Subject: Palletizing robot for crate layers

Hello,

We make palletizing machines and sell them through dealers, who install them in fruit and vegetable packing halls. Growers want full tomato crates moved a layer at a time. We need an industrial palletizing robot arm with its stand and crate gripper, 500 a year.

It must carry 180 kg, gripper included, at a reach of 3,195 mm, plus up to 50 kg of dealers' equipment on the outer arm. A layer measures 1,200 x 1,000 x 210 mm, in two rows, and weighs up to 100 kg. The crates are open on top. Under their outer edges 8 mm is free to a depth of 25 mm, also in a stack. The load must stay level, and must not fall if the air fails.

The arm must swing through a full circle. We want 90 degrees a second from the swing and each main arm joint, 200 from the turning of the load, and layers put down within 1 mm each time.

Our dealers' layouts put the arm's mounting face 1,800 mm above the floor. A crate conveyor, 650 mm wide and 1,350 high with its load, runs through under the arm. The stand may cover 2.1 x 1.6 m. Pallets are centred 2.0 to 2.5 m from the swing axis; their bottom layer stands 0.9 m up and a full stack ends at 2.4 m. The arm alone may weigh 1,250 kg and is moved on truck forks of 125 x 50 mm.

If control fails at full speed and load, the swing and the main arm joints must be stopped at the ends of their travel without brakes. The tool face is ISO 9409-1-125-6-M10, with a clear way of 40 mm for hoses.

Our cabinet stands apart and supplies 400 V, 24 V and 6 bar air. Halls are wet and dusty (IP65), at 5 to 45 °C.

We machine, weld, fold, paint and assemble, and buy from foundries, forges, moulders, extruders, gear cutters and the usual component suppliers.

Regards

---

## What 180 kg at 3.2 m asks for

The load alone gives 180 × 9.81 × 2.845 m = 5.0 kN m at the shoulder. With the arm's own weight I estimate 10.2 kN m there, 4.0 at the elbow and 0.8 at the wrist. The swing sees about 3,200 kg m² at full reach, of which the load is 180 × 3.195² = 1,840. I size the gripper for picks at 1.5 g. As the layer may weigh 100 kg, the gripper has 80.

## Five axes, because the load never tips

A sixth axis that rolls the forearm would add a motor and a reducer for a movement that crates never need. Parallel rods could keep the flange level without a wrist motor and save its 24.5 kg of motor and reducer. But they add two long linkages, and the play in their bearings tilts the load. I choose swing A1, shoulder A2, elbow A3, levelling wrist A5 and load turn A6.

The shoulder stands 350 mm ahead of the swing axis and 675 above the foot. Link arm, forearm and wrist offset are 1,350, 1,220 and 280 mm. A2 stops 5 degrees above level, so reach is 350 + 1,350 × cos 5° + 1,220 + 280 = 3,195 mm.

## Joints meant to hold a millimetre

A planetary gear with 3 arcminutes of play would move the flange 2.8 mm at full reach. I take bought cycloidal reducers instead; their preloaded angular-contact bearings also carry the joint. Three servo motors of 32 N m drive A1 to A3, and two of 9.5 N m the wrist. A1 and A6 have hollow reducers with a spur stage beside them, which leaves their middles free for cables.

With 85% efficiency, and capped by the reducers, the joints give:

| Axis | Ratio | Rated, N m | Peak, N m | Speed, deg/s | Motor, rpm |
|---|---|---|---|---|---|
| A1 | 201 | 4,900 | 12,250 | 105 | 3,510 |
| A2 | 251 | 6,816 | 17,040 | 107 | 4,470 |
| A3 | 235 | 4,900 | 12,250 | 114 | 4,470 |
| A5 | 141 | 1,138 | 2,876 | 173 | 4,070 |
| A6 | 108.5 | 876 | 2,213 | 242 | 4,380 |

The motors run to 4,500 rpm. A1 can reach full speed in about 1.83 rad/s × 3,200 / 12,250 = 0.5 s.

## Helping the shoulder

A2 cannot hold 10.2 kN m on a rated 6.8, so it gets a counterbalance: a pulling hydraulic cylinder with two gas accumulators. Bore 63 and rod 32 leave 2,313 mm². At 163 bar this pulls 38 kN on a lever of 174 mm, or 6.6 kN m, and leaves 3.6 for the motor. The 50 kg on the forearm adds 0.75.

After a fast stroke in a hot hall I expect 240 bar. The vessels are rated 330, and a disc bursts there. The tube's wall of 8.5 mm then sees 24 × 63 / 17 = 89 MPa.

The cylinder hangs outside the column, about 190 mm from the middle of A2's bearings. At 240 bar it pulls 55.5 kN and tilts them with about 10.5 kN m. A1 adds 4.2 at its rated torque, which makes 14.7 of their rated 15; the reducer's maker must check this before release. I estimate 21 in all in an emergency stop, for which I allow twice the rating.

## Iron near the shoulder, aluminium beyond the elbow

Base, column and link arm are ductile iron, mostly with walls of 14 mm. Forearm and swing frame are A356-T6, the forearm with 11 mm, because their weight counts at every joint behind them; iron in the same walls would weigh 2.6 times as much.

At 500 a year I have all five sand cast and then machined. Welded boxes would need many seams round the reducer seats and oil rooms. Casting asks for 1.5 degrees of draft, 3 mm of stock on machined faces, and cores for the hollows.

Aluminium needs care under A5's twelve M10 screws. A 5 mm steel ring spreads 12 × 45 kN over 6,020 mm², which is 90 MPa. Friction then holds 540 kN × 0.15 × 0.06 m = 4.9 kN m, against a peak of 2.9.

## Stopping a runaway arm

Aluminium honeycomb buffers crush once, by 70%, and are then renewed. A1's take 0.7 × 110 mm × 95 kN = 7.3 kJ, A2's rear one 5.3 and A3's 3.2. I estimate that the arm brings 6.6, 5.1 and 3.1 kJ. The dealers' 50 kg add about 0.3 at either of A2's buffers, which is 0.1 too much for a length of 80 mm. The front one is therefore 90 mm long and takes 0.7 × 90 mm × 95 kN = 6.0 kJ. The rear one is still 80 mm long, as its seat leaves no room for more.

A fixed stop on A1 would allow less than one turn. The column therefore drags a steel shoe along a curved slot in the base, 42 degrees each way, which leaves room for ±185 degrees of working travel.

## Holding open crates

Suction has nothing to hold on an open crate. Side clamps would need about 100 × 14.7 / (2 × 0.3) = 2,450 N on each side, and would drop the layer with the air. I put two hook bars under it instead. Their lips are 5 mm thick and go 20 mm under the edges.

The two rows then lean on each other like an arch and push outward with 736 N × 0.25 / 0.177 = 1,040 N, and with 1,580 N in A1's full swing. Two guided cylinders on each bar pull 2,800 N at 5 bar. Check valves keep their air, and end locks hold 4,280 N without it.

Two jaws square the layer from the other sides. A lift draws the open hooks up by 125 mm. Frame, jaws and beams are aluminium.

## A stand with a tunnel

Four welded H-legs stand outside the long sides of a tube frame, and both ends are open. The feet leave 760 mm between them, and the frame's underside is 1,532 mm up.

Arm and layer at full reach tip the stand with about 12 kN m. Machine and layer weigh 20.6 kN and, on feet that end 0.68 m from the middle, resist with 14. Braking uses up the rest, so each foot takes four floor anchors.

## Cables and hoses

Twelve lines rise through A1's sleeve, which is 90 mm wide. The arm motors' cables go through the hollow link arm in a 40 mm conduit; air and field bus follow outside in one of 62 mm. Valves sit on the swing frame, and three twin hoses and a lead pass through A6 to the gripper.

## Assembly and service

Stand first, then column with its reducer and base, link arm, forearm, and the wrist built up on a bench. The counterbalance is pinned on empty and then filled. Wiring, oil and gripper follow. Each axis is zeroed at a gauge cartridge, and each joint has its own oil plugs.

## Check against the brief

- **Load and reach:** 180 kg at 3,195 mm: met by the static torques; 50 kg more on the forearm: met, with 4.4 of 6.8 kN m on A2 and 4.1 of 4.9 on A3.
- **Gripper mass:** 80 kg is an estimate without reserve; to be weighed. Any excess must come off its frame or beams.
- **Layer, crate gap, grip without air:** met by calculation: the lips take 5 x 20 mm of the free 8 x 25, and the end locks hold 4,280 N against 1,580.
- **Level load:** met up to A5's 173 deg/s, but A2 and A3 can add up to 221. The controller must slow such moves until A5 keeps up, which isn't in the model yet.
- **Full circle:** met, 370 degrees.
- **Speeds:** met by each joint alone, 105 or more on A1 to A3 and 242 on A6. When A2 and A3 turn the same way together, A5 holds them to 173 / 2 = 86.5 each, which is 3.5 short: missed there. A5 must be raised to 180, or 4,230 rpm at its motor, and its reducer's maker must allow that.
- **1 mm:** to be tested.
- **Mounting face, 1,800 mm:** met.
- **Conveyor:** met, 760 x 1,532 mm clear.
- **Floor area:** met, 1.89 x 1.36 m.
- **Pallets:** met. The lowest layer can stand at 643 mm at 2.0 m and 762 at 2.5 m; at 2.5 m a layer can be carried 2.9 m up.
- **Arm's mass:** 1,089 kg, met by estimate; to be weighed.
- **Forks:** met, tunnels of 146 x 84 mm.
- **Runaway:** not shown yet. With 180 kg my estimates leave only 4% in hand on A2's rear buffer and on A3, and the extra 50 kg bring A1 to 6.9 of its 7.3 kJ. The energies must be worked out again from weighed parts, and the buffers' force tested. With the extra 50 kg, A2's front buffer gets 5.1 + 0.3 = 5.4 kJ and takes 6.0: met there, by estimate. The rear one gets 5.4 too, as the 50 kg bring 0.16 by their speed and 0.11 by their fall, and takes 5.3: missed there, by estimate. Before release its seat must go 10 mm deeper and take a 90 mm buffer as well. The wrist axes have no buffers.
- **Tool face and hose way:** met; 46 mm is free at the gripper's grommet.
- **Cabinet supply:** 400 V and 6 bar suffice, as the motors need 351 V and the hooks 5 bar; 24 V must give about 6 A. The cabinet must also hold the inverters, brake outputs and stop circuit: to be asked of the buyer.
- **IP65 and 5 to 45 °C:** to be tested.
- **500 a year:** the processes suit it; not costed.

Three weak spots remain. The hoses twist by 350 degrees each way over about 500 mm. The large conduit bends to two diameters at the elbow. How long either lasts isn't shown; both need an endurance test, and more free length if they fail it. The column's foot has thick posts between its pockets, which hold A1's case screws and are hard to feed in casting. Pockets 28 mm wide and 22 deep would leave them 51 to 58 mm wide; mine are 42 wide and 32 deep, and leave 33 to 44. That is still thick beside walls of 14 mm, so the foundry sets chills against them, and the first castings are to be sawn through there.

design.py (build123d, millimetres) builds the pieces and their assembly, and ends with product, the parts list, where each made piece names the folder of its shop programs. Part 1 of 6:

FILE: design.py
"""Five-axis palletizing robot, 180 kg at 3,195 mm, on its table and with its crate gripper.

Each link has its own frame: x forward along the link, y to the robot's left, z up.
"""

import math
from collections import namedtuple
from functools import cache

from build123d import *


# ---------------------------------------------------------------- skeleton and pose
TABLE_HEIGHT = 1800
SHOULDER_X, SHOULDER_Z = 350, 675
LINK_LENGTH = 1350
FOREARM_LENGTH = 1220
WRIST_X, WRIST_DROP = 280, 250
POSE = {"A1": -49, "A2": -23, "A3": 65.5, "A5": -42.5, "A6": 49}
LIMITS = {"A1": (-185, 185), "A2": (-140, -5), "A3": (0, 155), "A5": (-150, 95), "A6": (-350, 350)}  # the controller keeps the flange level with A5
PAYLOAD = 180
UP, DOWN, LEFT, RIGHT, AHEAD, BACK = (0, 0, 1), (0, 0, -1), (0, 1, 0), (0, -1, 0), (1, 0, 0), (-1, 0, 0)

# ---------------------------------------------------------------- standards
PITCH = {3: 0.5, 4: 0.7, 5: 0.8, 6: 1, 8: 1.25, 10: 1.5, 12: 1.75, 16: 2, 20: 2.5, 24: 3}
CLEARANCE = {3: 3.4, 4: 4.5, 5: 5.5, 6: 6.6, 8: 9, 10: 11, 12: 13.5, 16: 17.5, 20: 22, 24: 25}
HEAD = {3: (5.5, 2.5), 4: (7, 3), 5: (8.5, 4), 6: (10, 5), 8: (13, 6), 10: (16, 8), 12: (18, 10), 16: (24, 14)}  # ISO 4762 head, key
SUNK_HEAD = 2.24  # ISO 10642 head, in diameters
RIVET_NUTS = {5: (7, 12), 8: (11, 17)}  # hole, length
PLAY = 0.06  # comes off every pilot and slip shaft
PIN_GRIP, GRIP, BEARING_GRIP = 0.08, 0.04, 0.02  # interference of the tail pin, of keys, dowels and outer rings, and of a k5 shaft in a bearing
HUB_PLAY, RING_PLAY = 0.02, 0.03  # a gear's ground bore over its motor's shaft; an H7 seat round a standing outer ring
LEAD_IN = 1
STOCK = 3  # machining stock on castings
DRAFT = 1.5  # of cast faces that a pattern forms; cores form the others
FIXTURE_HOLE = 9  # holds a casting on the machine's table
GAUGE_BORE, GAUGE_EAR, GAUGE_TIP, GAUGE_GAP = 5, 14, 4, 3  # a cartridge's sprung pin stands out of its ear, and so far off the notch that it feels
ZERO_DOWEL = (12, 80, 16)  # diameter, length and seat of the dowel in the tool flange's rim, whose crest is A6's mark
PLUG_THREAD, DRAIN_THREAD = (16, 1.5, 10), (10, 1, 8)  # DIN 906 taper plugs seal in the thread: diameter, pitch, length
# One-shot buffers, which are renewed after an overrun: aluminium honeycomb crushes by 70% at an even force, within its own diameter.
# Loaded, unbraked and at full speed, with its rotor and the work of gravity, A1 brings 6.6 kJ, A2 5.1 and A3 3.1; 50 kg on the forearm add 0.3 on A2, which is 0.1 too much for its rear buffer
Buffer = namedtuple("Buffer", "d height stud length kilonewtons grams")
BUFFERS, CRUSH = {"A1": Buffer(60, 110, 10, 12, 95, 300), "A2": Buffer(60, 80, 10, 12, 95, 260), "A2 front": Buffer(60, 90, 10, 12, 95, 275), "A3": Buffer(50, 70, 8, 12, 66, 160)}, 0.7
STOP_TILT, ELBOW_TILT = 12, 15  # a buffer leans along its circle, and the face that it meets is square to it at half its stroke
G_QUARTER = (13.16, 1.337)  # G1/4 pipe thread

# ---------------------------------------------------------------- servo motors, insides
Motor = namedtuple("Motor", "flange plate corner body length cap pilot circle screw screw_length shaft shaft_length key end_screw plug cable torque peak kg")
MAIN_MOTOR = Motor(192, 16, 250, 180, 210, 58, 180, 215, 12, 35, 32, 58, (10, 8, 40), 8, 30, 14, 32, 80, 27)
WRIST_MOTOR = Motor(130, 12, 170, 116, 195, 40, 110, 145, 8, 25, 19, 40, (6, 6, 25), 6, 24, 10, 9.5, 24, 9.5)
MOTOR_PILOT_HEIGHT, MOTOR_SHOULDER = 6, 7
MOTOR_RPM, TORQUE_PER_AMP = 4500, 1.2  # at full speed the winding gives back 326 V, and needs 351 of the 400 for its rated torque
PLUG_LENGTH = 52
SIGNAL_PLUG, SIGNAL_CABLE = 24, 8

# ---------------------------------------------------------------- two-stage cycloidal reducers; z runs from the output face to the motor
Ring = namedtuple("Ring", "count circle screw length")
Reducer = namedtuple("Reducer", "flange body carrier length flange_from flange_to case_ring output_ring pins pin throw crank_circle spur rated tilt kg motor motor_at bore")
REDUCERS = {
    "A1": Reducer(440, 380, 330, 140, 30, 60, Ring(18, 410, 16, 55), Ring(16, 290, 16, 55), 60, 8, 1.7, 238, 0.7, 4900, 20500, 105, MAIN_MOTOR, 235, 100),
    # The counterbalance tilts A2's bearings with up to 9.2 kN m, and A1 adds 4.2 at its rated torque; an emergency stop, 19.7 in all, may take twice the rating.
    "A2": Reducer(395, 345, 295, 150, 30, 60, Ring(24, 371, 12, 50), Ring(18, 220, 16, 55), 52, 8, 1.6, 176, 4.8, 7000, 15000, 102, MAIN_MOTOR, 235, 0),
    "A3": Reducer(310, 262, 216, 125, 30, 55, Ring(24, 286, 12, 55), Ring(12, 170, 16, 55), 52, 6, 1.3, 128, 4.5, 4900, 11000, 50, MAIN_MOTOR, 270, 0),
    "A5": Reducer(216, 180, 146, 76, 36, 56, Ring(16, 198, 8, 40), Ring(12, 120, 10, 45), 40, 6, 1.1, 90, 3.5, 1225, 3400, 15, WRIST_MOTOR, 138, 0),
    "A6": Reducer(250, 212, 180, 76, 8, 28, Ring(16, 232, 8, 40), Ring(12, 156, 8, 25), 60, 4.5, 0.9, 132, 0.5, 980, 2450, 18, WRIST_MOTOR, 142, 70),
}
CASE_FROM = 8  # the carrier stands this far out of the case
CARRIER_SEAT, CASE_SEAT = 5, 16  # depths of the two pilots
CASE_ROOM = 4  # A1's case turns over the base's shoulders, which are faced with the carrier's rim to so far beyond it
OUTPUT_GRIP = {"A1": 30, "A2": 30, "A3": 30, "A5": 24, "A6": 11}
PRESSURE_RING, CARRIER_DOWEL = {"A5": 5}, (8, 20)  # a steel ring spreads 12 x 45 kN on the aluminium at 90 MPa; friction then holds 4.9 kN m, and a dowel clocks it
CLOCKING_HOLE = 8.5  # the pilot alone centres the carrier, so the dowel has room in it
INPUT_SCREWS, INPUT_THREAD = {"A2": 55, "A3": 110, "A5": 45}, 16  # lengths of the screws that draw the input gears onto their motors, and how far they enter
EFFICIENCY = 0.85
ZERO_RADII = {"A1": 314, "A2": 250, "A3": 186, "A5": 128, "A6": 156}
SPEEDS = {"A1": 105, "A2": 107, "A3": 114, "A5": 173, "A6": 242}
A1_FACE_Z, A2_FACE_Y, A3_FACE_Y, A5_FACE_Y = 195, -195, -185, -40  # output faces
FLANGE_THICKNESS, FLANGE_D = 20, 196
TOOL_RING, TOOL_RECESS, TOOL_DOWEL = Ring(6, 125, 10, 35), (80, 8), 10  # threads, recess and dowel of ISO 9409-1-125-6-M10
TOOL_BORE, HOSE_WAY = 63, 46

# Offset spur stages and cable sleeves of the two hollow axes
Stage = namedtuple("Stage", "module pinion wheel width web wheel_at wheel_bore ring hub bearing bearing_at seal sleeve_bore sleeve_flange sleeve_at sleeve_ring toward")
STAGES = {
    "A1": Stage(2.5, 24, 112, 28, 12, 169, 114, Ring(8, 136, 8, 20), 50, (110, 140, 16), 201, (100, 120, 12), 90, 132, 7, Ring(4, 118, 6, 16), 180),
    "A6": Stage(2, 28, 98, 18, 8, 96, 84, Ring(8, 102, 6, 16), 36, (80, 100, 10), 118, (70, 85, 8), 62, 98, 6, Ring(4, 85, 5, 12), 90),
}
SLEEVE_FLANGE, BACKLASH = 6, 0.2

# ---------------------------------------------------------------- base
BASE_SIDE, BASE_FOOT, BASE_TOP, BASE_WALL = 830, 32, 205, 14
BASE_BOLTS = [(sx * x, sy * y) for x, y in ((380, 300), (300, 380)) for sx in (1, -1) for sy in (1, -1)]
BASE_PINS = [(350, 350), (-350, -350)]
BASE_PIN = 20
BASE_CONE = (396, 262)  # radii at the feet and at the top
BASE_BACK, BASE_PARTING = -325, 4
TUNNEL_Y, TUNNEL_Z, TUNNEL = 246, 148, (146, 84)  # fork-lift tunnels
HUB_BRIDGE = 120  # over this length the hub is cast in one with each tunnel's wall
HUMP_PLANS = [(BASE_PARTING, [(345, 120), (345, 334), (255, 352), (140, 409)]), (BASE_TOP - 2, [(280, 140), (280, 328), (205, 336), (110, 346)])]
HARNESS_HOLE, HARNESS_Z = 100, 92
# A1 turns more than once round, so the column drags its stop along a curved slot
DRAG_RADIUS, DRAG_TRAVEL, DRAG_SWEEP, DRAG_WIDTH, DRAG_DEPTH = 284, 42, 18, 60, 16.4  # the buffers pass over 5 from the column's foot and from the connector box
DRAG_TOP, DRAG_AXIS, DRAG_SOLE, DRAG_COVER = 217, 267, 16, 15  # heights of the slot's rim and of the buffers; thicknesses
DRAG_SPINE, DRAG_HORN = (42, 36), (22, 96)  # the spine's width and height; the horn's half thickness and height
DRAG_RIM = (DRAG_RADIUS, DRAG_TRAVEL + DRAG_SWEEP, 112)  # radius, sweep and width of the cover
DRAG_SCREW, DRAG_SCREW_ROWS = (10, 30), {-42: (14, 22, 30, 58), 42: (22, 30, 58)}  # each row's offset and angles; they crowd where the shoe's heel lifts
LUG_TIP, LUG_TOP = (DRAG_RADIUS, 0, DRAG_TOP + DRAG_COVER + 8), 310  # the column's lug reaches down beside the buffers
ZERO_HEIGHT = 250  # a cartridge on the base's right feels a notch in the lug's outer face

# ---------------------------------------------------------------- column
COLUMN_SIDE, COLUMN_WALL, COLUMN_PARTING = -130, 14, 0
FOOT_RADIUS, DRUM_ROOM, MOUTH_RADIUS = 247, 187, 166
FOOT_SHOULDER = [(150, 370), (236, 370), (236, 392), (194, 484), (150, 484)]  # on the left the foot runs up into the belly as a cone
# x, bottom, top, left side, height of the widest line, how far the top and the bottom lean in from it
COLUMN_ROWS = [(-463, 522, 558, 60, 540, 30, 40), (-430, 500, 640, 112, 545, 40, 50), (-360, 456, 680, 152, 530, 55, 60), (-260, 394, 692, 190, 500, 70, 42),
               (-145, 368, 704, 208, 500, 75, 55), (-30, 356, 738, 216, 510, 90, 50), (80, 354, 812, 222, 520, 115, 55), (200, 362, 866, 224, 530, 130, 90),
               (280, 388, 882, 216, 545, 135, 105), (350, 420, 886, 202, 565, 130, 110), (425, 462, 870, 178, 600, 115, 105), (482, 510, 834, 152, 635, 100, 95),
               (527, 567, 783, 118, 660, 80, 80), (550, 617, 733, 88, 672, 60, 60), (558, 655, 695, 62, 675, 40, 40)]
WELL = (-290, 96, -116, 118)  # the open top round the A1 motor and the harness
WINDOW = [(-75, 622), (-172, 482), (-300, 505), (-335, 540), (-238, 608)]
TAIL_SLOPE = [(75, 830), (-30, 730), (-150, 690), (-272, 626), (-345, 566), (-500, 536), (-500, 830)]
PIVOT_X, PIVOT_Z, PIVOT_BOSS, PIVOT_FACE = -415, 612, 82, -250
# The counterbalance pulls far outside the right wall: a deck across the tail ties its boss to the left beam, and two ribs prop it on the right
TAIL_DECK = [(-470, 524), (-340, 546), (-305, 574), (-305, 602), (-345, 570), (-470, 546)]
TAIL_RIB, TAIL_RIB_HEIGHT, TAIL_RIB_END, TAIL_RIBS_Z = 18, 110, 40, (600, 665)  # thickness at the root, height at the boss's axis, x where they run out
WELL_DRAIN = (-150, 430, 14)  # x, z, diameter of a hole in the right wall, level with the well's floor
STOP_RADIUS, STOP_SEATS = 262, [(-152, 22.5, 90), (-162, 203, -90)]  # the A2 buffers: side, angle 40 above the seat, way
SIDE_SCREWS = [(22, 206, 579), (42, 206, 579)]
ARM_HARNESS_HOLE = (30, 520, 64)  # x, z, diameter
COLUMN_FIXTURE_Z = [(-305, 0, 440), (-75, -262, 350), (75, -262, 350)]
COLUMN_FIXTURE_Y = [(-180, 570), (-250, 550), (572, 648)]
STOP_BRACKET = [(490, 570), (592, 632), (644, 700), (634, 744), (530, 702)]  # carries the front buffer

# ---------------------------------------------------------------- link arm
LINK_WALL, LINK_PARTING = 14, -214
# x, outer side, inner side, lower edge, upper edge, crown of the outer and of the inner side
LINK_ROWS = [(-204, -232, -196, -20, 20, 1, 1), (-193, -233, -196, -70, 70, 1, 1), (-157, -234, -196, -132, 132, 2, 2), (-102, -235, -196, -178, 178, 2, 2),
             (-35, -238, -196, -202, 202, 3, 2), (40, -268, -196, -206, 203, 8, 2), (130, -318, -196, -202, 186, 16, 3), (230, -340, -196, -190, 170, 22, 8),
             (330, -342, -197, -178, 154, 24, 17), (480, -340, -198, -161, 136, 24, 28), (710, -338, -198, -139, 121, 24, 32), (940, -338, -196, -130, 119, 24, 30),
             (1130, -340, -192, -136, 128, 20, 16), (1250, -326, -187, -147, 143, 14, 4), (1350, -298, -186, -154, 154, 9, 2), (1427, -274, -186, -133, 133, 6, 2),
             (1476, -259, -186, -88, 88, 4, 2), (1497, -252, -186, -46, 46, 2, 1), (1503, -250, -186, -17, 17, 1, 1)]
EAR_ROWS = [(-33, -344, -230, 174, 196, 1, 1), (-22, -350, -227, 148, 222, 1, 1), (0, -353, -226, 126, 241, 1, 1), (30, -354, -226, 112, 249, 1, 1),
            (80, -354, -226, 92, 228, 1, 1), (160, -352, -226, 70, 185, 2, 1), (260, -347, -228, 50, 160, 2, 1), (400, -328, -240, 40, 120, 2, 1)]
CRANK_X, CRANK_Z, EAR_FACE, FORK_GAP = 30, 185, -358, 60
SHOULDER_LUG, SHOULDER_WEB = (41.5, 49.5), [(70, 170), (110, 205), (182, 233), (262, 160), (250, 110)]  # angle and half thickness of the A2 stop lug; the web that roots it
FOOT_POCKET, HEAD_POCKET = 128, 106  # radii round the output screws
CORE_HOLE_X, CORE_HOLE = 905, 48
ELBOW_STOP_RADIUS, ELBOW_STOP_Y, ELBOW_LUG, ELBOW_HORNS = 192, -146, 25, (139, 16)  # the lug's half thickness; angles of the forearm's horns
ELBOW_HORN, ELBOW_STOP_SPAN = 32, (ELBOW_STOP_RADIUS - 25, ELBOW_STOP_RADIUS + 27)  # a horn's half thickness; radii of lug and horns
LINK_FIXTURE = [(-150, 90), (-150, -90), (1455, 88), (1455, -88)]

# ---------------------------------------------------------------- forearm
FOREARM_WALL, FOREARM_PARTING, RIDGE_Z = 11, -64, 28
# x, right side, left side, lower edge, upper edge, ridge of the right and of the left side
FOREARM_ROWS = [(-214, -72, 26, 92, 128, 2, 3), (-197, -73, 36, 44, 151, 4, 8), (-174, -74, 44, -30, 171, 6, 16), (-146, -75, 48, -96, 173, 7, 22),
                (-98, -75, 50, -142, 168, 8, 26), (-45, -75, 50, -163, 167, 8, 27), (10, -75, 50, -167, 169, 8, 27), (90, -75, 50, -150, 169, 8, 27),
                (200, -82, 50, -123, 163, 10, 26), (350, -108, 38, -100, 154, 12, 26), (540, -143, 8, -83, 145, 12, 26), (750, -168, -28, -79, 137, 12, 25),
                (960, -184, -55, -86, 129, 10, 20), (1110, -186, -58, -98, 123, 8, 10), (1220, -170, -54, -106, 116, 6, 4), (1278, -152, -53, -96, 100, 5, 3),
                (1315, -136, -53, -66, 66, 4, 2), (1331, -126, -54, -34, 34, 2, 1), (1336, -122, -55, -17, 17, 1, 1)]
BARREL_RADIUS = 157
WRIST_POCKET, COVER_D, COVER_Y, COVER_RING = 144, 180, -130, Ring(4, 163, 5, 12)
CORE_COVER = (470, -152, -5)
ROUND_COVER_D, ROUND_COVER_RING = 124, Ring(4, 106, 5, 12)
FOREARM_FIXTURE = [(1300, 64), (1300, -64)]

# ---------------------------------------------------------------- swing frame
EAR_RADIUS, EAR_FACE_Y, POT_RADIUS, SWING_PARTING, SWING_EDGE = 118, 114, 127, 0, 13
EAR_RECESS = (91, 100)  # radii at the floor and at the rim of the recess in which the A5 motor stands
NECK_ANGLES, NECK_BLENDS = (31, -112), (22, 150)  # where the neck's top and underside leave the ear; the radii with which they run into deck and bottom
NECK_SWELL, NECK_FLARE = 70, 42  # where the left face begins to swell toward the A6 motor, and its angle on arrival
DECK_Z, POT_TOP, BOWL_BOTTOM, POT_SIDE = -85, -92, -188, (142, 144)  # the last: radii of the right half at its bottom and top
PINION_ROOM = [(0, -68), (38, -68), (58, -56), (72, -36), (66, -26), (36, -24), (36, 9), (0, 9)]  # from the motor's face
# z, radius, offset and radius of the bulge under the A6 motor
BOWL_ROWS = [(-192, 138, 84, 70), (-172, 141, 100, 78), (-150, 142, 113, 84), (-125, 142, 122, 89), (-95, 142, 126, 91), (-40, 142, 126, 92), (124, 142, 126, 92)]
SHELF_Z, SHELF, SHELF_SCREWS = -86, (141, 66, 92), [(158, -30), (158, 30)]  # the valve panel's seat: its middle from A6's axis, length and width
NECK_POCKET, NECK_WALL = [(40, -126), (150, -170), (182, -170), (182, -102), (118, -2), (102, -56), (76, -88)], 17
SWING_FIXTURE_Y = [(166, -22)]  # a lug on the neck's top
CARTRIDGE_ANGLE, NOTCH_ANGLE, NOTCH_Y = 100, 15, 6  # A5's cartridge on the ear, and the post that it feels on the forearm's nose

# ---------------------------------------------------------------- counterbalance; x runs from its pivot to the crank pin
BALANCER_Y = -300
BORE, ROD, TUBE_D = 63, 32, 80  # insides
EYE_RADIUS, EYE_WIDTH, EYE_NECK, TUBE_SEAT = 66, 90, 72, 6
HEAD_SEAT = 33  # the honed tube runs so far into the head; it ends 11 beyond the piston's seal with A2's buffer crushed
SPOT_DEPTH, SPOT_G, SPOT_FLASK = 1, 26, 44  # spot faces for bonded seals
BURST_HEAD = 12  # the bursting disc's plug is flat: the link arm comes down over it as A2's rear buffer crushes
HEAD_FROM, HEAD_TO, HEAD_WIDTH, HEAD_HEIGHT, GALLERY_X = 362, 436, 100, 104, 402
FLASK_ANGLE, FLASK_Z, FLASK_THREAD = 22, 78, (18, 1.5)
FLASK_D, FLASK_LENGTH, FLASK_ROUND, FLASK_WALL, FLASK_NECK = 122, 149, 53, 7, 19
GLAND_RING, GLAND_FLANGE, GLAND_SPIGOT = Ring(8, 83, 8, 25), 12, 26
PISTON_LENGTH, PISTON_COLLAR, ROD_LENGTH, ROD_THREAD = 36, 10, 400, (24, 2)
ROD_EYE_RADIUS, ROD_EYE_WIDTH, ROD_EYE_NECK = 46, 50, 70
TAIL_BEARING, CRANK_BEARING = (50, 80, 40), (40, 68, 38)  # SL04 5010 and SL04 5008 roller bearings
TAIL_PIN, TAIL_PIN_DEPTH = 60, 70
CRANK_BORE, CRANK_FLOAT, CRANK_PIN_LENGTH, CRANK_PIN_RING = 48, 1, 112, Ring(4, 64, 6, 20)  # the bearing floats each way between machined faces; the fork stays as cast
GUIDE_BAND, GUIDE_GAP = (1.5, 9.7), 0.4  # strips of PTFE keep piston and rod off the metal
BELLOWS_CUFFS, BELLOWS_CUFF, BELLOWS_WALL = {"Gland": 23.3, "Rod": ROD / 2 - 0.5}, 11, 3  # inner radii and length of its two cuffs
BELLOWS_VENT, EAR_CLIP = 6, (7, 0.6)  # the folds breathe through a hole underneath; width and thickness of the band round each cuff

# ---------------------------------------------------------------- conduits
BIG_CONDUIT, SMALL_CONDUIT = 62, 40
HOLDER_HEIGHT = {BIG_CONDUIT: 54, SMALL_CONDUIT: 40}
HOLDER_STUD, POST_D, LONG_POST, SHORT_POST = 12, 24, 180, 50
# Foot, way out, run of the conduit, its size, post between
Holder = namedtuple("Holder", "at out along size post")
COLUMN_HOLDERS = [Holder((-320, 140, 594), (-0.5, 0, 0.87), (-0.87, 0, -0.5), BIG_CONDUIT, 0), Holder((-485, -70, 560), (-0.8, 0, -0.6), RIGHT, BIG_CONDUIT, 0),
                  Holder((-345, -176, 490), RIGHT, AHEAD, BIG_CONDUIT, LONG_POST), Holder((10, -186, 445), RIGHT, AHEAD, BIG_CONDUIT, LONG_POST)]  # the last stands ahead of the counterbalance's head
LINK_HOLDERS = [Holder((x, -372, -20), RIGHT, AHEAD, BIG_CONDUIT, 0) for x in (350, 1020)]
FOREARM_HOLDERS = [Holder((370, -128, 100), RIGHT, (1, 0, -0.15), BIG_CONDUIT, LONG_POST), Holder((710, -180, 92), RIGHT, AHEAD, BIG_CONDUIT, SHORT_POST),
                   Holder((1050, -198, 85), RIGHT, AHEAD, BIG_CONDUIT, SHORT_POST), Holder((225, -100, 128), RIGHT, AHEAD, SMALL_CONDUIT, SHORT_POST),
                   Holder((620, -172, 30), RIGHT, AHEAD, SMALL_CONDUIT, 0), Holder((990, -202, 20), RIGHT, AHEAD, SMALL_CONDUIT, 0)]
SWING_HOLDERS = [Holder((256, -110, -80), UP, LEFT, SMALL_CONDUIT, 0)]  # keeps the wrist's bow of cables from working on the plugs

# ---------------------------------------------------------------- connector box and resolver converter
BOX_WIDTH, BOX_BOTTOM, BOX_TOP, BOX_DEPTHS, SHEET = 300, 20, 345, (215, 135), 3
BOX_SCREWS = [(y, z) for y in (-110, 110) for z in (60, 160)]
GASKET, GASKET_FITTED, BOX_LIP_WIDTH = 2, 1.6, 22
# The harness at the membrane and in the A1 sleeve: place and diameter of each cable. The arm's six lie closer in the small conduit, within 32 across.
ARM_CABLES = {"A3 power": (0, 8.5, MAIN_MOTOR.cable), "A5 power": (-10.5, 0, WRIST_MOTOR.cable), "A6 power": (10.5, 0, WRIST_MOTOR.cable),
              "A3 resolver": (0, -3.5, SIGNAL_CABLE), "A5 resolver": (-5, -10.5, SIGNAL_CABLE), "A6 resolver": (5, -10.5, SIGNAL_CABLE)}
ARM_SPREAD, ARM_LANE = 1.4, -20
BUNDLE = {"A1 power": (-22, 22, MAIN_MOTOR.cable), "A1 resolver": (-33, 4, SIGNAL_CABLE), "A2 power": (2, 32, MAIN_MOTOR.cable), "A2 resolver": (20, 27, SIGNAL_CABLE),
          "air": (18, 6, 12), "field bus": (-14, 4, 8), **{name: (ARM_SPREAD * x, ARM_SPREAD * y + ARM_LANE, d) for name, (x, y, d) in ARM_CABLES.items()}}
RDC, RDC_WALL, RDC_FLOOR, RDC_Z = (180, 120, 44), 6, 10, 252
RDC_LID_SCREWS = [(x, y) for x in (-82, 82) for y in (-52, 52)]
RDC_MOUNTS = [(-83.5, 0), (83.5, 0)]  # blind in the end walls, clear of the sealed room
RDC_GLAND, RDC_GLAND_PITCH, RDC_GLAND_Z, DATA_GLAND_Y = 16, 30, 30, -24  # one gland for each resolver's cable, and one in the end wall for the data line
CHANNEL_PITCH, SOCKET_Y, BOARD_INLET, SOCKET_HEIGHT = 23, -26, (61, 25), 7
BOARD, BOARD_HOLES, STANDOFF = (140, 84, 1.6), [(x, y) for x in (-64, 0, 64) for y in (-36, 36)], 6

# ---------------------------------------------------------------- table
TABLE_LENGTH, TABLE_WIDTH, TABLE_PLATE, TABLE_FACING = 1770, 880, 28, 2  # the plate as faced under the base, after welding
BEAM, LOWER_BEAM, LOWER_BEAM_Z = (80, 240, 6), (100, 200, 6), 985
LEG, LEG_FLANGE, LEG_WEB, LEG_DROP = 180, 12, 10, 10  # an H-section, welded from three flats
DUCT, DUCT_X, LEG_DUCT, LEG_DUCT_Z = (40, 80, 2, 920), -230, (90, 90, 3, 1600), 135
FOOT_PLATE, FOOT_HOLES = (300, 20), 250

# ---------------------------------------------------------------- gripper
FRAME_LENGTH, FRAME_WIDTH, FRAME_TUBE, FRAME_LEG = 1600, 550, (60, 60, 3), 368
ADAPTER, ADAPTER_SEAT, ADAPTER_POCKET = (530, 430, 20), 3, (157, 104, 298, 16)  # a pocket's place and size
CORNER_POCKET, CROSSBAR_WALL = (212, 184, 84, 44), 2
FRAME_TOP = ADAPTER_SEAT - ADAPTER[2]
FRAME_X = (FRAME_WIDTH - FRAME_TUBE[0]) / 2
FRAME_Y = (FRAME_LENGTH - FRAME_TUBE[0]) / 2
FRAME_GAP = FRAME_WIDTH - 2 * FRAME_TUBE[0]
FRAME_UNDERSIDE, MIDDLE_BAR_Y = FRAME_TOP - FRAME_TUBE[1], 185
ADAPTER_BOLTS_X, ADAPTER_BOLTS_Y = (-150, -50, 50, 150), (-135, -45, 45, 135)
HOSE_HOLE, HOSE_HOLES_Y, POST_HOLE_Z = 25, (241, 625), -265
GUSSET = (200, 170, 4)
SHELF_PLATE, SHELF_UNDERSIDE, SHELF_FLOOR, SHELF_RIM = (130, 5), -138, 85, -70  # a trough between the rails; its straight flanks point at the jaw's cylinder, which hangs under it
# Size 15 profile rails, 11.4 kN a carriage, on seats that are faced after welding
RAIL, RAIL_PITCH, RAIL_SINK, RAIL_SEAT, SEAT_FACING = (280, 15, 15), 60, 5.3, (25, 7), 1
CARRIAGE, CARRIAGE_SCREWS = (61.4, 34, 28), [(x, y) for x in (-13, 13) for y in (-13, 13)]
GUIDE_HEIGHT = RAIL_SEAT[1] + CARRIAGE[2]
# A jaw hangs on four carriages; 633 N at its pad gives 150 N m, which is 0.7 kN on each, and none on its cylinder.
# Two cheeks run its whole height, so that a pick gives its welds about 25 MPa, under their fatigue limit
JAW_RAIL_X, JAW_RAIL_Y, JAW_CARRIAGES = 232, 570, (565, 675)
JAW_Y, JAW_TOP, JAW_HEIGHT, JAW_SKIN, JAW_PAD = 709, -142, 310, 6, (440, 110, 10)
CHEEK, CHEEK_RIM, CHEEK_DROP, CHEEK_BACK = 4, 6, 125, 24  # thickness; how far it stands before the plate beside the crates, and from where down; how far behind
JAW_WIDTH = 2 * JAW_RAIL_X - CHEEK
SADDLE = (175, 8, 46)  # length, thickness and width of the pad that joins a cheek to its two carriages
JAW_CYLINDER, JAW_CYLINDER_SCREWS = (150, 54, 54), [(x, y) for x in (-35, -115) for y in (-20, 20)]
SADDLE_Z, JAW_BOTTOM, JAW_ROD_Z = FRAME_UNDERSIDE - GUIDE_HEIGHT - SADDLE[1], JAW_TOP - JAW_HEIGHT, SHELF_UNDERSIDE - JAW_CYLINDER[2] / 2
END_BEAM, END_BEAM_Z = (960, 80, 10), -405
END_BEAM_Y = FRAME_LENGTH / 2 + GUIDE_HEIGHT
# The lift draws the open hooks up beside the posts; ISO 6432 cylinders, bore 25
LIFT_STROKE, LIFT_RAIL_Z, LIFT_X, LIFT_NOSE_Z, LIFT_PULL = 125, -302, 190, -270, 247
LIFT_BARREL, LIFT_NOSE, LIFT_ROD, LIFT_ROD_OUT = (25, 30, 189, 17), (22, 1.5, 22), (10, 1.25, 22), 28  # bore, caps, length, cap; two threads and their lengths
LUG_ANGLE = (40, 40, 8, 44)  # legs, wall and length of the angle that carries a cylinder; its upright leg spreads the load over the post's thin wall
LIFT_BAR, LIFT_BAR_SCREWS = (90, 12, 56), (-18, 18)  # the flat between a carriage and the beam
ROD_ANGLE, ROD_ANGLE_SCREWS = (80, 60, 10, 44), [(-9, 18), (9, 18)]  # the angle between a rod and the beam: legs, wall, length; screws along it and up it
HOOK_BAR, HOOK_LIP, HOOK_PAD = (60, 80, 2, 4), (32, 5), (30, 1200, 16)  # depth, height, wall, inner wall; the lip's reach and thickness
HOOK_GROOVE, HOOK_TOP_GROOVES, HOOK_SIDE_GROOVE = (6, 3), (-27, -45), -43
GUARD, GUARD_X, GUARD_SCREWS = (24, 1400, 2), -10, [260 * k - 650 for k in range(6)]
JAW_BORE, JAW_PULL = 40, 633  # newtons at 6 bar
SLIDE_BODY, SLIDE_STROKE, SLIDE_PLATE, SIDE_SLIDE_X = (158, 148, 78), 100, 16, 488  # guided air cylinders
SLIDE_SCREWS, SLIDE_THREAD, SLIDE_PISTON = [(x, y) for x in (-30, -140) for y in (-27, 27)], 17, (-52, -34)
SLIDE_BORE, SLIDE_RODS, SLIDE_PULL, SLIDE_LOCK = 63, [(-55, 20), (0, 20), (55, 20)], 1680, 2140  # place and diameter of each rod; newtons at 6 bar, and of the end lock
SLIDE_OUT, YOKE_ROWS, YOKE_PAIR = 8 + SLIDE_STROKE, (-65, -22, 22, 65), (-13, 13)  # a hook bar takes the lower two rows of the yoke's threads
SLIDE_REACH = SLIDE_OUT + SLIDE_PLATE
LOOM, LOOM_X, DISTRIBUTOR, DISTRIBUTOR_Y, DISTRIBUTOR_SCREWS = 16, -160, (200, 46, 32), 127, (-90, 90)
CRATE_SENSOR, CRATE_SENSOR_X = (18, 1, 60), 50
# The valve panel stands ahead of A6's axis, turned to the right about it; its top is folded back
VALVE_TURN, VALVE_X, VALVE_WIDTH, VALVE_TOP, VALVE_SHEET = -25, 275, 320, 98, 5
VALVE_HEEL, VALVE_FOLD, VALVE_GUSSET, VALVE_PASSAGE = 140, 42, 90, (40, 34)  # where its foot begins; the fold's and a gusset's length; hole and bore of the hoses' grommet


# ================================================================ shared features
def facing(point, way, along=None):
    """A place whose z points that way."""
    way = Vector(way).normalized()
    along = Vector(along or (AHEAD if abs(way.X) < 0.9 else LEFT))
    return Plane(point, along - way * along.dot(way), way).location


def polar(radius, angle):
    return radius * math.cos(math.radians(angle)), radius * math.sin(math.radians(angle))


def round_y(x, y, z, radius, angle, turn=0):
    """A place on a circle about a crosswise axis; it looks outward, or along the circle with a turn of +-90."""
    (dx, dz), (wx, wz) = polar(radius, angle), polar(1, angle + turn)
    return facing((x + dx, y, z + dz), (wx, 0, wz), LEFT)


def round_z(x, z, radius, angle):
    dx, dy = polar(radius, angle)
    return facing((x + dx, dy, z), (dx, dy, 0), UP)


def rise(z):
    return Pos(0, 0, z)


def under(z):
    """At height z, looking down."""
    return Pos(0, 0, z) * Rot(180, 0, 0)


def circle_of(place, ring):
    return [place * Pos(*polar(ring.circle / 2, (k + 0.5) * 360 / ring.count)) for k in range(ring.count)]


def rod(place, d, z0, z1):
    return Solid.make_cylinder(d / 2, z1 - z0, Plane(place * rise(z0)))


def revolved(points):
    with BuildPart() as part:
        with BuildSketch(Plane.XZ):
            Polygon(*points, align=None)
        revolve(axis=Axis.Z)
    return part.part


def ring_of(inner, outer, z0, z1):
    return revolved([(inner / 2, z0), (outer / 2, z0), (outer / 2, z1), (inner / 2, z1)])


def outline(points, radius=0):
    with BuildSketch() as sketch:
        add(Face(Wire.make_polygon(points)))
        if radius:
            fillet(sketch.vertices(), radius)
    return sketch.face()


def egg(a, ra, b, rb):
    """Two circles and the tangents between them."""
    a, b = Vector(a), Vector(b)
    way, spread = math.degrees(math.atan2((b - a).Y, (b - a).X)), math.degrees(math.acos((ra - rb) / (b - a).length))
    first = [a + Vector(polar(ra, way + t)) for t in (spread, 180, -spread)]
    second = [b + Vector(polar(rb, way + t)) for t in (-spread, 0, spread)]
    return Face(Wire([Edge.make_three_point_arc(*first), Edge.make_line(first[2], second[0]), Edge.make_three_point_arc(*second), Edge.make_line(second[2], first[0])]))


def across(face, y0, y1, edge=0):
    """A side outline (x, z), extruded from y0 to y1."""
    with BuildPart() as part:
        extrude(Plane.XZ.offset(-y0) * face, amount=y1 - y0, dir=LEFT)
        if edge:
            fillet(part.edges().filter_by(Plane.XZ), edge)
    return part.part


def block(place, width, depth, z0, z1, radius=0):
    corners = [(-width / 2, -depth / 2), (width / 2, -depth / 2), (width / 2, depth / 2), (-width / 2, depth / 2)]
    return place * rise(z0) * Solid.extrude(outline(corners, radius), (0, 0, z1 - z0))


def boss(place, d, depth):
    """A drafted cast boss whose top lies at the place."""
    return Solid.make_cone(d / 2 + depth * 0.08, d / 2, depth, Plane(place * rise(-depth)))


def drafted(place, face, z0, z1, angle=DRAFT):
    """An outline on a parting plane, drawn down to z0 and up to z1 with draft."""
    with BuildPart() as part:
        for z in filter(None, (z0, z1)):
            half = Solid.extrude_taper(face if face.normal_at().Z > 0 else -face, (0, 0, abs(z)), angle)
            add(half if half.center().Z * z > 0 else half.mirror(Plane.XY))
    return place * part.part


def drafted_rod(place, d, z0, z1):
    return Solid.make_cone(d / 2, d / 2 - (z1 - z0) * math.tan(math.radians(DRAFT)), z1 - z0, Plane(place * rise(z0)))


def cast_pad(place, width, length, depth, radius):
    """A drafted square boss whose top lies at the place."""
    grow = depth * math.tan(math.radians(DRAFT))
    return drafted(place * rise(-depth), rectangle(width + 2 * grow, length + 2 * grow, radius + grow), 0, depth)


def side_plane(y):
    """The place of side outlines (x, z); it looks to the right."""
    return Plane.XZ.offset(-y).location


def wedge(radius, half, inner, outer, tilt=STOP_TILT):
    """A stop lug on +x: its half thickness at the radius, and faces that lean apart."""
    thin, thick = (half + (r - radius) * math.tan(math.radians(tilt)) for r in (inner, outer))
    return [(inner, -thin), (outer, -thick), (outer, thick), (inner, thin)]


def wedge_seats(place, radius, half, tilt=STOP_TILT):
    return [place * facing((radius, side * half, 0), (*polar(1, side * (90 + tilt)), 0)) for side in (1, -1)]


def lug(place, corners, z0, z1):
    return place * rise(z0) * Solid.extrude(outline(corners, 5), (0, 0, z1 - z0))


def hexagon(flats, z0, z1):
    return rise(z0) * Solid.extrude(outline([polar(flats / math.sqrt(3), 60 * k) for k in range(6)]), (0, 0, z1 - z0))


def cut(*solids):
    add(list(solids), mode=Mode.SUBTRACT)


def even(rows, count):
    """Rows at even steps, on curves that pass through the given ones and never overshoot them."""
    steps = [math.hypot(b[0] - a[0], max(abs(v - u) for u, v in zip(a[1:], b[1:]))) for a, b in zip(rows, rows[1:])]
    rates = [[(v - u) / h for u, v in zip(a, b)] for a, b, h in zip(rows, rows[1:], steps)]
    slopes = [rates[0], *([2 * p * q / (p + q) if p * q > 0 else 0 for p, q in zip(a, b)] for a, b in zip(rates, rates[1:])), rates[-1]]
    out = []
    for i in range(count):
        s, k = i * sum(steps) / (count - 1), 0
        while k < len(steps) - 1 and s > steps[k]:
            s, k = s - steps[k], k + 1
        t, h = s / steps[k], steps[k]
        out.append([(1 + 2 * t) * (1 - t) ** 2 * a + t * (1 - t) ** 2 * h * p + t * t * (3 - 2 * t) * b + t * t * (t - 1) * h * q
                    for a, b, p, q in zip(rows[k], rows[k + 1], slopes[k], slopes[k + 1])])
    return out


def section(x, corners):
    """A cross-section at x from corners (y, z, length of the blend); a corner without a blend is a parting line."""
    points, edges = [Vector(x, y, z) for y, z, _ in corners], []

    def blend_end(k, n):
        side, share = points[n] - points[k], 0.48 if corners[n][2] else 0.92
        return points[k] + side * share * math.tanh(corners[k][2] / (share * side.length))

    for k in range(-len(points), 0):
        if corners[k][2]:
            edges.append(Edge.make_bezier(blend_end(k, (k - 1) % len(points)), points[k], blend_end(k, k + 1)))
        edges.append(Edge.make_line(blend_end(k, k + 1), blend_end(k + 1, k)))
    return Wire(edges)


def lofted(shape, rows, count):
    return Solid.make_loft([section(row[0], shape(*row[1:])) for row in even(rows, count)])


def link_draft(height):
    """The slope of a section's top and bottom from the parting; it steepens where a link's round end turns away from them."""
    return math.tan(math.radians(DRAFT)) * 480 / (height + 80)


def drafted_loft(shape, rows, count, parting):
    """A link's body, with draft on its two tips."""
    x0, x1 = rows[0][0] + 1, rows[-1][0] - 1
    return lofted(shape, rows, count) & drafted(side_plane(parting), outline([(x0, -999), (x1, -999), (x1, 999), (x0, 999)]), -300, 300)


# Machined features. Each place lies on the face, with z pointing out of the metal.
Holes = namedtuple("Holes", "note places d depth thread thread_depth pitch reamed sink", defaults=(0, 0, 0, False, 0))
Seat = namedtuple("Seat", "note place d depth inner fit", defaults=(0, False))  # a bore with a floor from inner to d; with no depth, a faced ring
Pad = namedtuple("Pad", "note place width length depth radius", defaults=(0, 9))
Slot = namedtuple("Slot", "note place radius sweep width depth")  # curved about its place, so many degrees each side of -x


def curved_slot(radius, sweep, width):
    with BuildSketch() as sketch:
        SlotArc(Edge.make_three_point_arc(*(polar(radius, 180 + turn) for turn in (-sweep, 0, sweep))), width)
    return sketch.face()


def tapped(note, places, thread, length, pitch=0, drilled=0):
    pitch = pitch or PITCH[thread]
    return Holes(note, places, round(thread - pitch + 0.001, 1), drilled or length + 2 * pitch, thread, length, pitch)


def clearing(note, places, thread, depth):
    return Holes(note, places, CLEARANCE[thread], depth)


def removed_by(feature):
    """The metal that a machined feature takes away."""
    if isinstance(feature, Slot):
        return [feature.place * rise(-feature.depth) * Solid.extrude(curved_slot(feature.radius, feature.sweep, feature.width), (0, 0, feature.depth + 1))]
    if isinstance(feature, Pad):
        return [block(feature.place, feature.width, feature.length, -feature.depth, STOCK + 1, feature.radius)]
    r = feature.d / 2
    if isinstance(feature, Seat):
        mouth = [(r, -LEAD_IN), (r + LEAD_IN + 0.5, 0.5), (r + LEAD_IN + 0.5, STOCK + 1)] if feature.fit else [(r, STOCK + 1)]
        return [feature.place * revolved([(0, -feature.depth), (r, -feature.depth), *mouth, (0, STOCK + 1)])]
    mouth = [(r, -feature.thread_depth), (feature.thread / 2, -feature.thread_depth), (feature.thread / 2, 0.5)] if feature.thread else [(r, 0.5)]
    if feature.sink:
        mouth = [(r, r - feature.sink / 2), (feature.sink / 2 + 0.5, 0.5)]
    hole = revolved([(0, -feature.depth - 0.6 * r), (r, -feature.depth), *mouth, (0, 0.5)])
    return [place * hole for place in feature.places]


def machine(features):
    for feature in features:
        if not isinstance(feature, Holes):
            cut(*removed_by(feature))
    if holes := [solid for feature in features if isinstance(feature, Holes) for solid in removed_by(feature)]:
        cut(*holes)


def case_seat(axis, place):
    """Face, pilot and screws for a reducer's case."""
    r = REDUCERS[axis]
    face = place * under(r.flange_to)
    thread = r.case_ring.length - (r.flange_to - r.flange_from) + 3
    return [Seat(f"{axis} case face", face, r.flange + (62 if axis == "A1" else 18), 0, r.body - 10), Seat(f"{axis} case pilot", face, r.body, CASE_SEAT + 2, r.body, True),
            tapped(f"{axis} case screws", circle_of(face, r.case_ring), r.case_ring.screw, thread)]


def output_seat(axis, place, hole):
    """Pilot, screw holes and spot face for a reducer's carrier."""
    r, grip = REDUCERS[axis], OUTPUT_GRIP[axis]
    rim, head = place * rise(CARRIER_SEAT), HEAD[r.output_ring.screw][0] + 4
    faced = r.body + 2 * CASE_ROOM if axis == "A1" else r.carrier + 30
    return [Seat(f"{axis} carrier rim", rim, faced, 0, r.carrier - 10), Seat(f"{axis} carrier pilot", rim, r.carrier, CARRIER_SEAT, hole, True),
            Seat(f"{axis} screw face", place * under(-grip), r.output_ring.circle + head, 0, r.output_ring.circle - head - 24),
            clearing(f"{axis} carrier screws", circle_of(place, r.output_ring), r.output_ring.screw, grip + 1)]


def carrier_recess(axis, place):
    """The carrier's pilot as cast."""
    return rod(place, REDUCERS[axis].carrier - 2 * STOCK, STOCK, 12)


def motor_place(axis):
    """The motor's flange, from the reducer's output face."""
    s = STAGES.get(axis)
    offset = polar(s.module * (s.pinion + s.wheel) / 2, s.toward) if s else (0, 0)
    return Pos(*offset, REDUCERS[axis].motor_at)


def motor_seat(axis, place):
    m, face = REDUCERS[axis].motor, place * motor_place(axis)
    pad = Pad(f"{axis} motor pad", face, m.flange + 10, m.flange + 10) if m is MAIN_MOTOR else Seat(f"{axis} motor face", face, m.corner + 6, 0, 64)
    return [pad, Seat(f"{axis} motor pilot", face, m.pilot, MOTOR_PILOT_HEIGHT + 1, 68 if axis in STAGES else m.pilot - 40, True),
            tapped(f"{axis} motor screws", circle_of(face, Ring(4, m.circle, m.screw, 0)), m.screw, m.screw_length - m.plate + 3)]


def hollow_seats(axis, place):
    """Seats for the centre gear's upper bearing and for the sleeve's lip seal."""
    s, top = STAGES[axis], place * rise(REDUCERS[axis].motor_at)
    return [Seat(f"{axis} bearing seat", place * under(s.bearing_at), s.bearing[1] + RING_PLAY, s.bearing[2], s.seal[0] + 6, True),
            Seat(f"{axis} inner ring's relief", place * under(s.bearing_at + s.bearing[2]), s.bearing[1] - 9, 1, s.seal[0] + 6),
            Seat(f"{axis} seal face", top, s.seal[1] + 30, 0, s.seal[0]), Seat(f"{axis} seal seat", top, s.seal[1], s.seal[2] + 1, s.seal[1], True)]


def gear_room(axis, place):
    """The cored oil room round a reducer that is in line with its motor."""
    r = REDUCERS[axis]
    pilot, step, roof, neck = r.body / 2 - STOCK, r.flange_to + CASE_SEAT, r.motor_at - 3 * r.motor.screw, r.motor.pilot / 2 - 12
    wide = min(roof - 6, r.length + 60)
    return place * revolved([(0, r.flange_from), (pilot, r.flange_from), (pilot, step - 5), (pilot + 5, step), (pilot + 5, wide), (neck, roof), (neck, r.motor_at + 9), (0, r.motor_at + 9)])


def holder_place(holder):
    return facing(holder.at, holder.out, holder.along)


def fittings(holders, plugs, cartridges):
    """Threads for conduit holders, oil plugs (place, wall) and zeroing cartridges."""
    return [*([tapped("conduit holders", [holder_place(h) for h in holders], HOLDER_STUD, 21)] if holders else []),
            *(tapped("oil port", [place], PLUG_THREAD[0], 15, PLUG_THREAD[1], wall) for place, wall in plugs),
            *([tapped("zeroing cartridges", cartridges, 12, 18, 1)] if cartridges else [])]


def gauge_notch(place):
    """A drill's cone; the gauge finds its deepest point."""
    return Holes("gauge notch", [place], 8, 0.5)


def carrier_dowel(place):
    return place * Pos(REDUCERS["A5"].output_ring.circle / 2, 0)


def fitting_bosses(holders, plugs):
    return [*(boss(holder_place(h), 36, 66 if h in COLUMN_HOLDERS[2:] else 34) for h in holders), *(boss(place, 30, 18) for place, _ in plugs)]


# ================================================================ castings
A1_ON_BASE = rise(A1_FACE_Z)
A2_ON_COLUMN = facing((SHOULDER_X, A2_FACE_Y, SHOULDER_Z), LEFT)
A2_ON_LINK = facing((0, A2_FACE_Y, 0), LEFT)
A3_ON_LINK = facing((LINK_LENGTH, A3_FACE_Y, 0), LEFT)
A3_ON_FOREARM = facing((0, A3_FACE_Y, 0), LEFT)
A5_ON_FOREARM = facing((FOREARM_LENGTH, A5_FACE_Y, 0), LEFT)
A5_ON_SWING = facing((0, A5_FACE_Y, 0), LEFT)
A6_ON_SWING = Pos(WRIST_X, 0, FLANGE_THICKNESS - WRIST_DROP)

BASE_FIXTURE = [(sx * 170, sy * 120) for sx in (1, -1) for sy in (1, -1)]
DRAG_SCREWS = [polar(DRAG_RADIUS + row, 180 + side * angle) for row, angles in DRAG_SCREW_ROWS.items() for angle in angles for side in (1, -1)]
GAUGE_REACH = GAUGE_EAR + GAUGE_TIP + GAUGE_GAP
BASE_CARTRIDGES = [round_z(0, ZERO_HEIGHT, ZERO_RADII["A1"] + GAUGE_REACH, -90)]

BASE_CUTS = [*(Pad("sole", Pos(sx * 312, sy * 312, 0) * under(0), 220, 220) for sx in (1, -1) for sy in (1, -1)),
             *output_seat("A1", A1_ON_BASE, 234),
             Slot("stop face", rise(DRAG_TOP + STOCK + 1), *DRAG_RIM[:2], DRAG_RIM[2] + 6, STOCK + 1), Slot("stop slot", rise(DRAG_TOP), DRAG_RADIUS, DRAG_RIM[1], DRAG_WIDTH + 0.3, DRAG_DEPTH),
             *(Seat("bolt face", Pos(x, y, BASE_FOOT), 48, 0) for x, y in BASE_BOLTS),
             clearing("hold-down bolts", [Pos(x, y, BASE_FOOT) for x, y in BASE_BOLTS], 24, BASE_FOOT + 1),
             Holes("locating pins", [Pos(x, y, BASE_FOOT + STOCK) for x, y in BASE_PINS], BASE_PIN, 40, reamed=True),
             Holes("fixture", [Pos(x, y, BASE_TOP) for x, y in BASE_FIXTURE], FIXTURE_HOLE, 32),
             tapped("stop cover", [Pos(x, y, DRAG_TOP) for x, y in DRAG_SCREWS], DRAG_SCREW[0], DRAG_SCREW[1] - DRAG_COVER + 3), *fittings([], [], BASE_CARTRIDGES),
             tapped("connector box", [facing((BASE_BACK, y, z), BACK) for y, z in BOX_SCREWS], 8, 18)]


def hump(side, wall=0):
    """The sloping shoulder round a fork-lift tunnel, or the room inside it."""
    plans = []
    for z, half in HUMP_PLANS:
        corners = [(x - wall, side * (y - wall if k else y + wall)) for k, (x, y) in enumerate(half)]
        plans.append(rise(z - wall * 1.5) * outline(corners + [(-x, y) for x, y in corners[::-1]], 40 - wall).outer_wire())
    return Solid.make_loft(plans, ruled=True)


@cache
def base_casting():
    half, (low, high), foot = BASE_SIDE / 2, BASE_CONE, BASE_FOOT + STOCK
    deck = A1_FACE_Z - OUTPUT_GRIP["A1"]
    tunnels = [facing((0, side * TUNNEL_Y, TUNNEL_Z), AHEAD) for side in (1, -1)]
    with BuildPart() as room:
        add([revolved([(0, -9), (low - 27, -9), (low - 27, 38), (high - 4, BASE_TOP - 26), (0, BASE_TOP - 26)]), hump(1, BASE_WALL), hump(-1, BASE_WALL),
             block(Pos(BASE_BACK + 60, 0), 130, 310, -9, BASE_TOP - 26)])
        cut(*(block(t * Pos(0, 10), TUNNEL[0] + 24, TUNNEL[1] + 44, -half, half, 30) for t in tunnels), *(block(Pos(0, side * 380), 900, 120, 152, 250) for side in (1, -1)))
        cut(block(Pos(BASE_BACK + BASE_WALL - 100, 0), 200, 600, -20, 250), rod(Pos(), 318, deck - STOCK, 250), block(Pos(), HUB_BRIDGE, 2 * TUNNEL_Y, deck - STOCK, 250))
    with BuildPart() as base:
        add(revolved([(0, BASE_PARTING), (low + 1, BASE_PARTING), (low, 26), (low - 8, 40), (high, BASE_TOP - 7), (0, BASE_TOP - 7)]))
        fillet(base.edges().filter_by(GeomType.CIRCLE).group_by(Axis.Z)[-1], 25)
        for shoulder in (hump(1), hump(-1)):
            add(shoulder.fillet(14, shoulder.edges().group_by(Axis.Z)[-1]))
        add([rod(A1_ON_BASE, REDUCERS["A1"].carrier + 24, -10, CARRIER_SEAT + STOCK - 1), block(Pos(BASE_BACK + 55, 0), 110, 332, BASE_PARTING, BASE_TOP - 7),
             drafted(rise(DRAG_TOP - 26), curved_slot(*DRAG_RIM[:2], DRAG_RIM[2] + 2), 0, 26 + STOCK), block(BASE_CARTRIDGES[0] * Pos(-23, 0), 80, 34, -GAUGE_EAR, 0, 8)])
        cut(block(Pos(BASE_BACK - 60, 0), 120, BOX_WIDTH + 14, -10, 250))
        cut(room.part)
        with PolarLocations(0, 4):
            add(drafted(rise(BASE_PARTING), outline([(312, 208), (half, 208), (half, 345), (345, half), (208, half), (208, 335), (285, 305)], 20), -STOCK - BASE_PARTING, foot - BASE_PARTING))
        cut(*(block(t, *TUNNEL, -half, half, 20) for t in tunnels), rod(Pos(), 240, 100, 250), carrier_recess("A1", A1_ON_BASE), rod(facing((BASE_BACK, 0, HARNESS_Z), BACK), HARNESS_HOLE, -40, 5))
    return base.part


@cache
def make_base():
    with BuildPart() as base:
        add(base_casting())
        machine(BASE_CUTS)
    return base.part


TAIL_PIN_PLACE = facing((PIVOT_X, PIVOT_FACE, PIVOT_Z), RIGHT)
A2_BUFFERS = [round_y(SHOULDER_X, y, SHOULDER_Z, STOP_RADIUS, angle, turn) * rise(-BUFFERS["A2"].height / 2) for y, angle, turn in STOP_SEATS]
SHOULDER_LUG_Y, ELBOW_LUG_Y = -138, -120  # the faces that bear the gauge notches
# A1 is filled to its port, which wets 17 of the spur gears' 28; it drains from its reducer's case. A2 drains from the foot of its drum
COLUMN_PLUGS = [(round_z(0, 388, 244, 138), 34), (round_y(SHOULDER_X, -70, SHOULDER_Z, 214, 75), 32), (round_y(SHOULDER_X, -70, SHOULDER_Z, 233, -70), 50)]
COLUMN_CARTRIDGES = [round_y(SHOULDER_X, SHOULDER_LUG_Y + GAUGE_REACH, SHOULDER_Z, ZERO_RADII["A2"], 61.5) * Rot(0, 90, 0)]
SIDE_SCREW_PLACES = [facing(point, LEFT) for point in SIDE_SCREWS]
COLUMN_CUTS = [*case_seat("A1", A1_ON_BASE), *motor_seat("A1", A1_ON_BASE), *hollow_seats("A1", A1_ON_BASE),
               *case_seat("A2", A2_ON_COLUMN), *motor_seat("A2", A2_ON_COLUMN),
               Seat("tail pin face", TAIL_PIN_PLACE, 130, 0, 40), Seat("tail pin bore", TAIL_PIN_PLACE, TAIL_PIN, TAIL_PIN_DEPTH + 4, TAIL_PIN, True),
               gauge_notch(round_z(0, ZERO_HEIGHT, ZERO_RADII["A1"], 0)), tapped("buffers", A2_BUFFERS, BUFFERS["A2"].stud, 15),
               tapped("earth and clamp screws", SIDE_SCREW_PLACES, 6, 12), *fittings(COLUMN_HOLDERS, COLUMN_PLUGS, COLUMN_CARTRIDGES),
               Holes("well's drain", [facing((WELL_DRAIN[0], COLUMN_SIDE, WELL_DRAIN[1]), RIGHT)], WELL_DRAIN[2], COLUMN_WALL + 4),
               Holes("fixture", [*(Pos(point) for point in COLUMN_FIXTURE_Z), *(facing((x, COLUMN_SIDE, z), RIGHT) for x, z in COLUMN_FIXTURE_Y), *COLUMN_CARTRIDGES], FIXTURE_HOLE, 46)]


def column_shape(bottom, top, left, widest, lean, tuck, wall=0):
    side, slope = COLUMN_SIDE + wall * 1.2, link_draft(top - bottom)
    lower, upper = ([(y, wall - 3 + abs(y - COLUMN_PARTING) * slope, blend) for y, blend in ((side, 14), (COLUMN_PARTING, 0), (left - inset - wall / 2, edge))] for inset, edge in ((tuck, 70), (lean, 85)))
    return [*((y, bottom + drop, blend) for y, drop, blend in lower), (left - wall, widest, 120), *((y, top - drop, blend) for y, drop, blend in upper[::-1])]
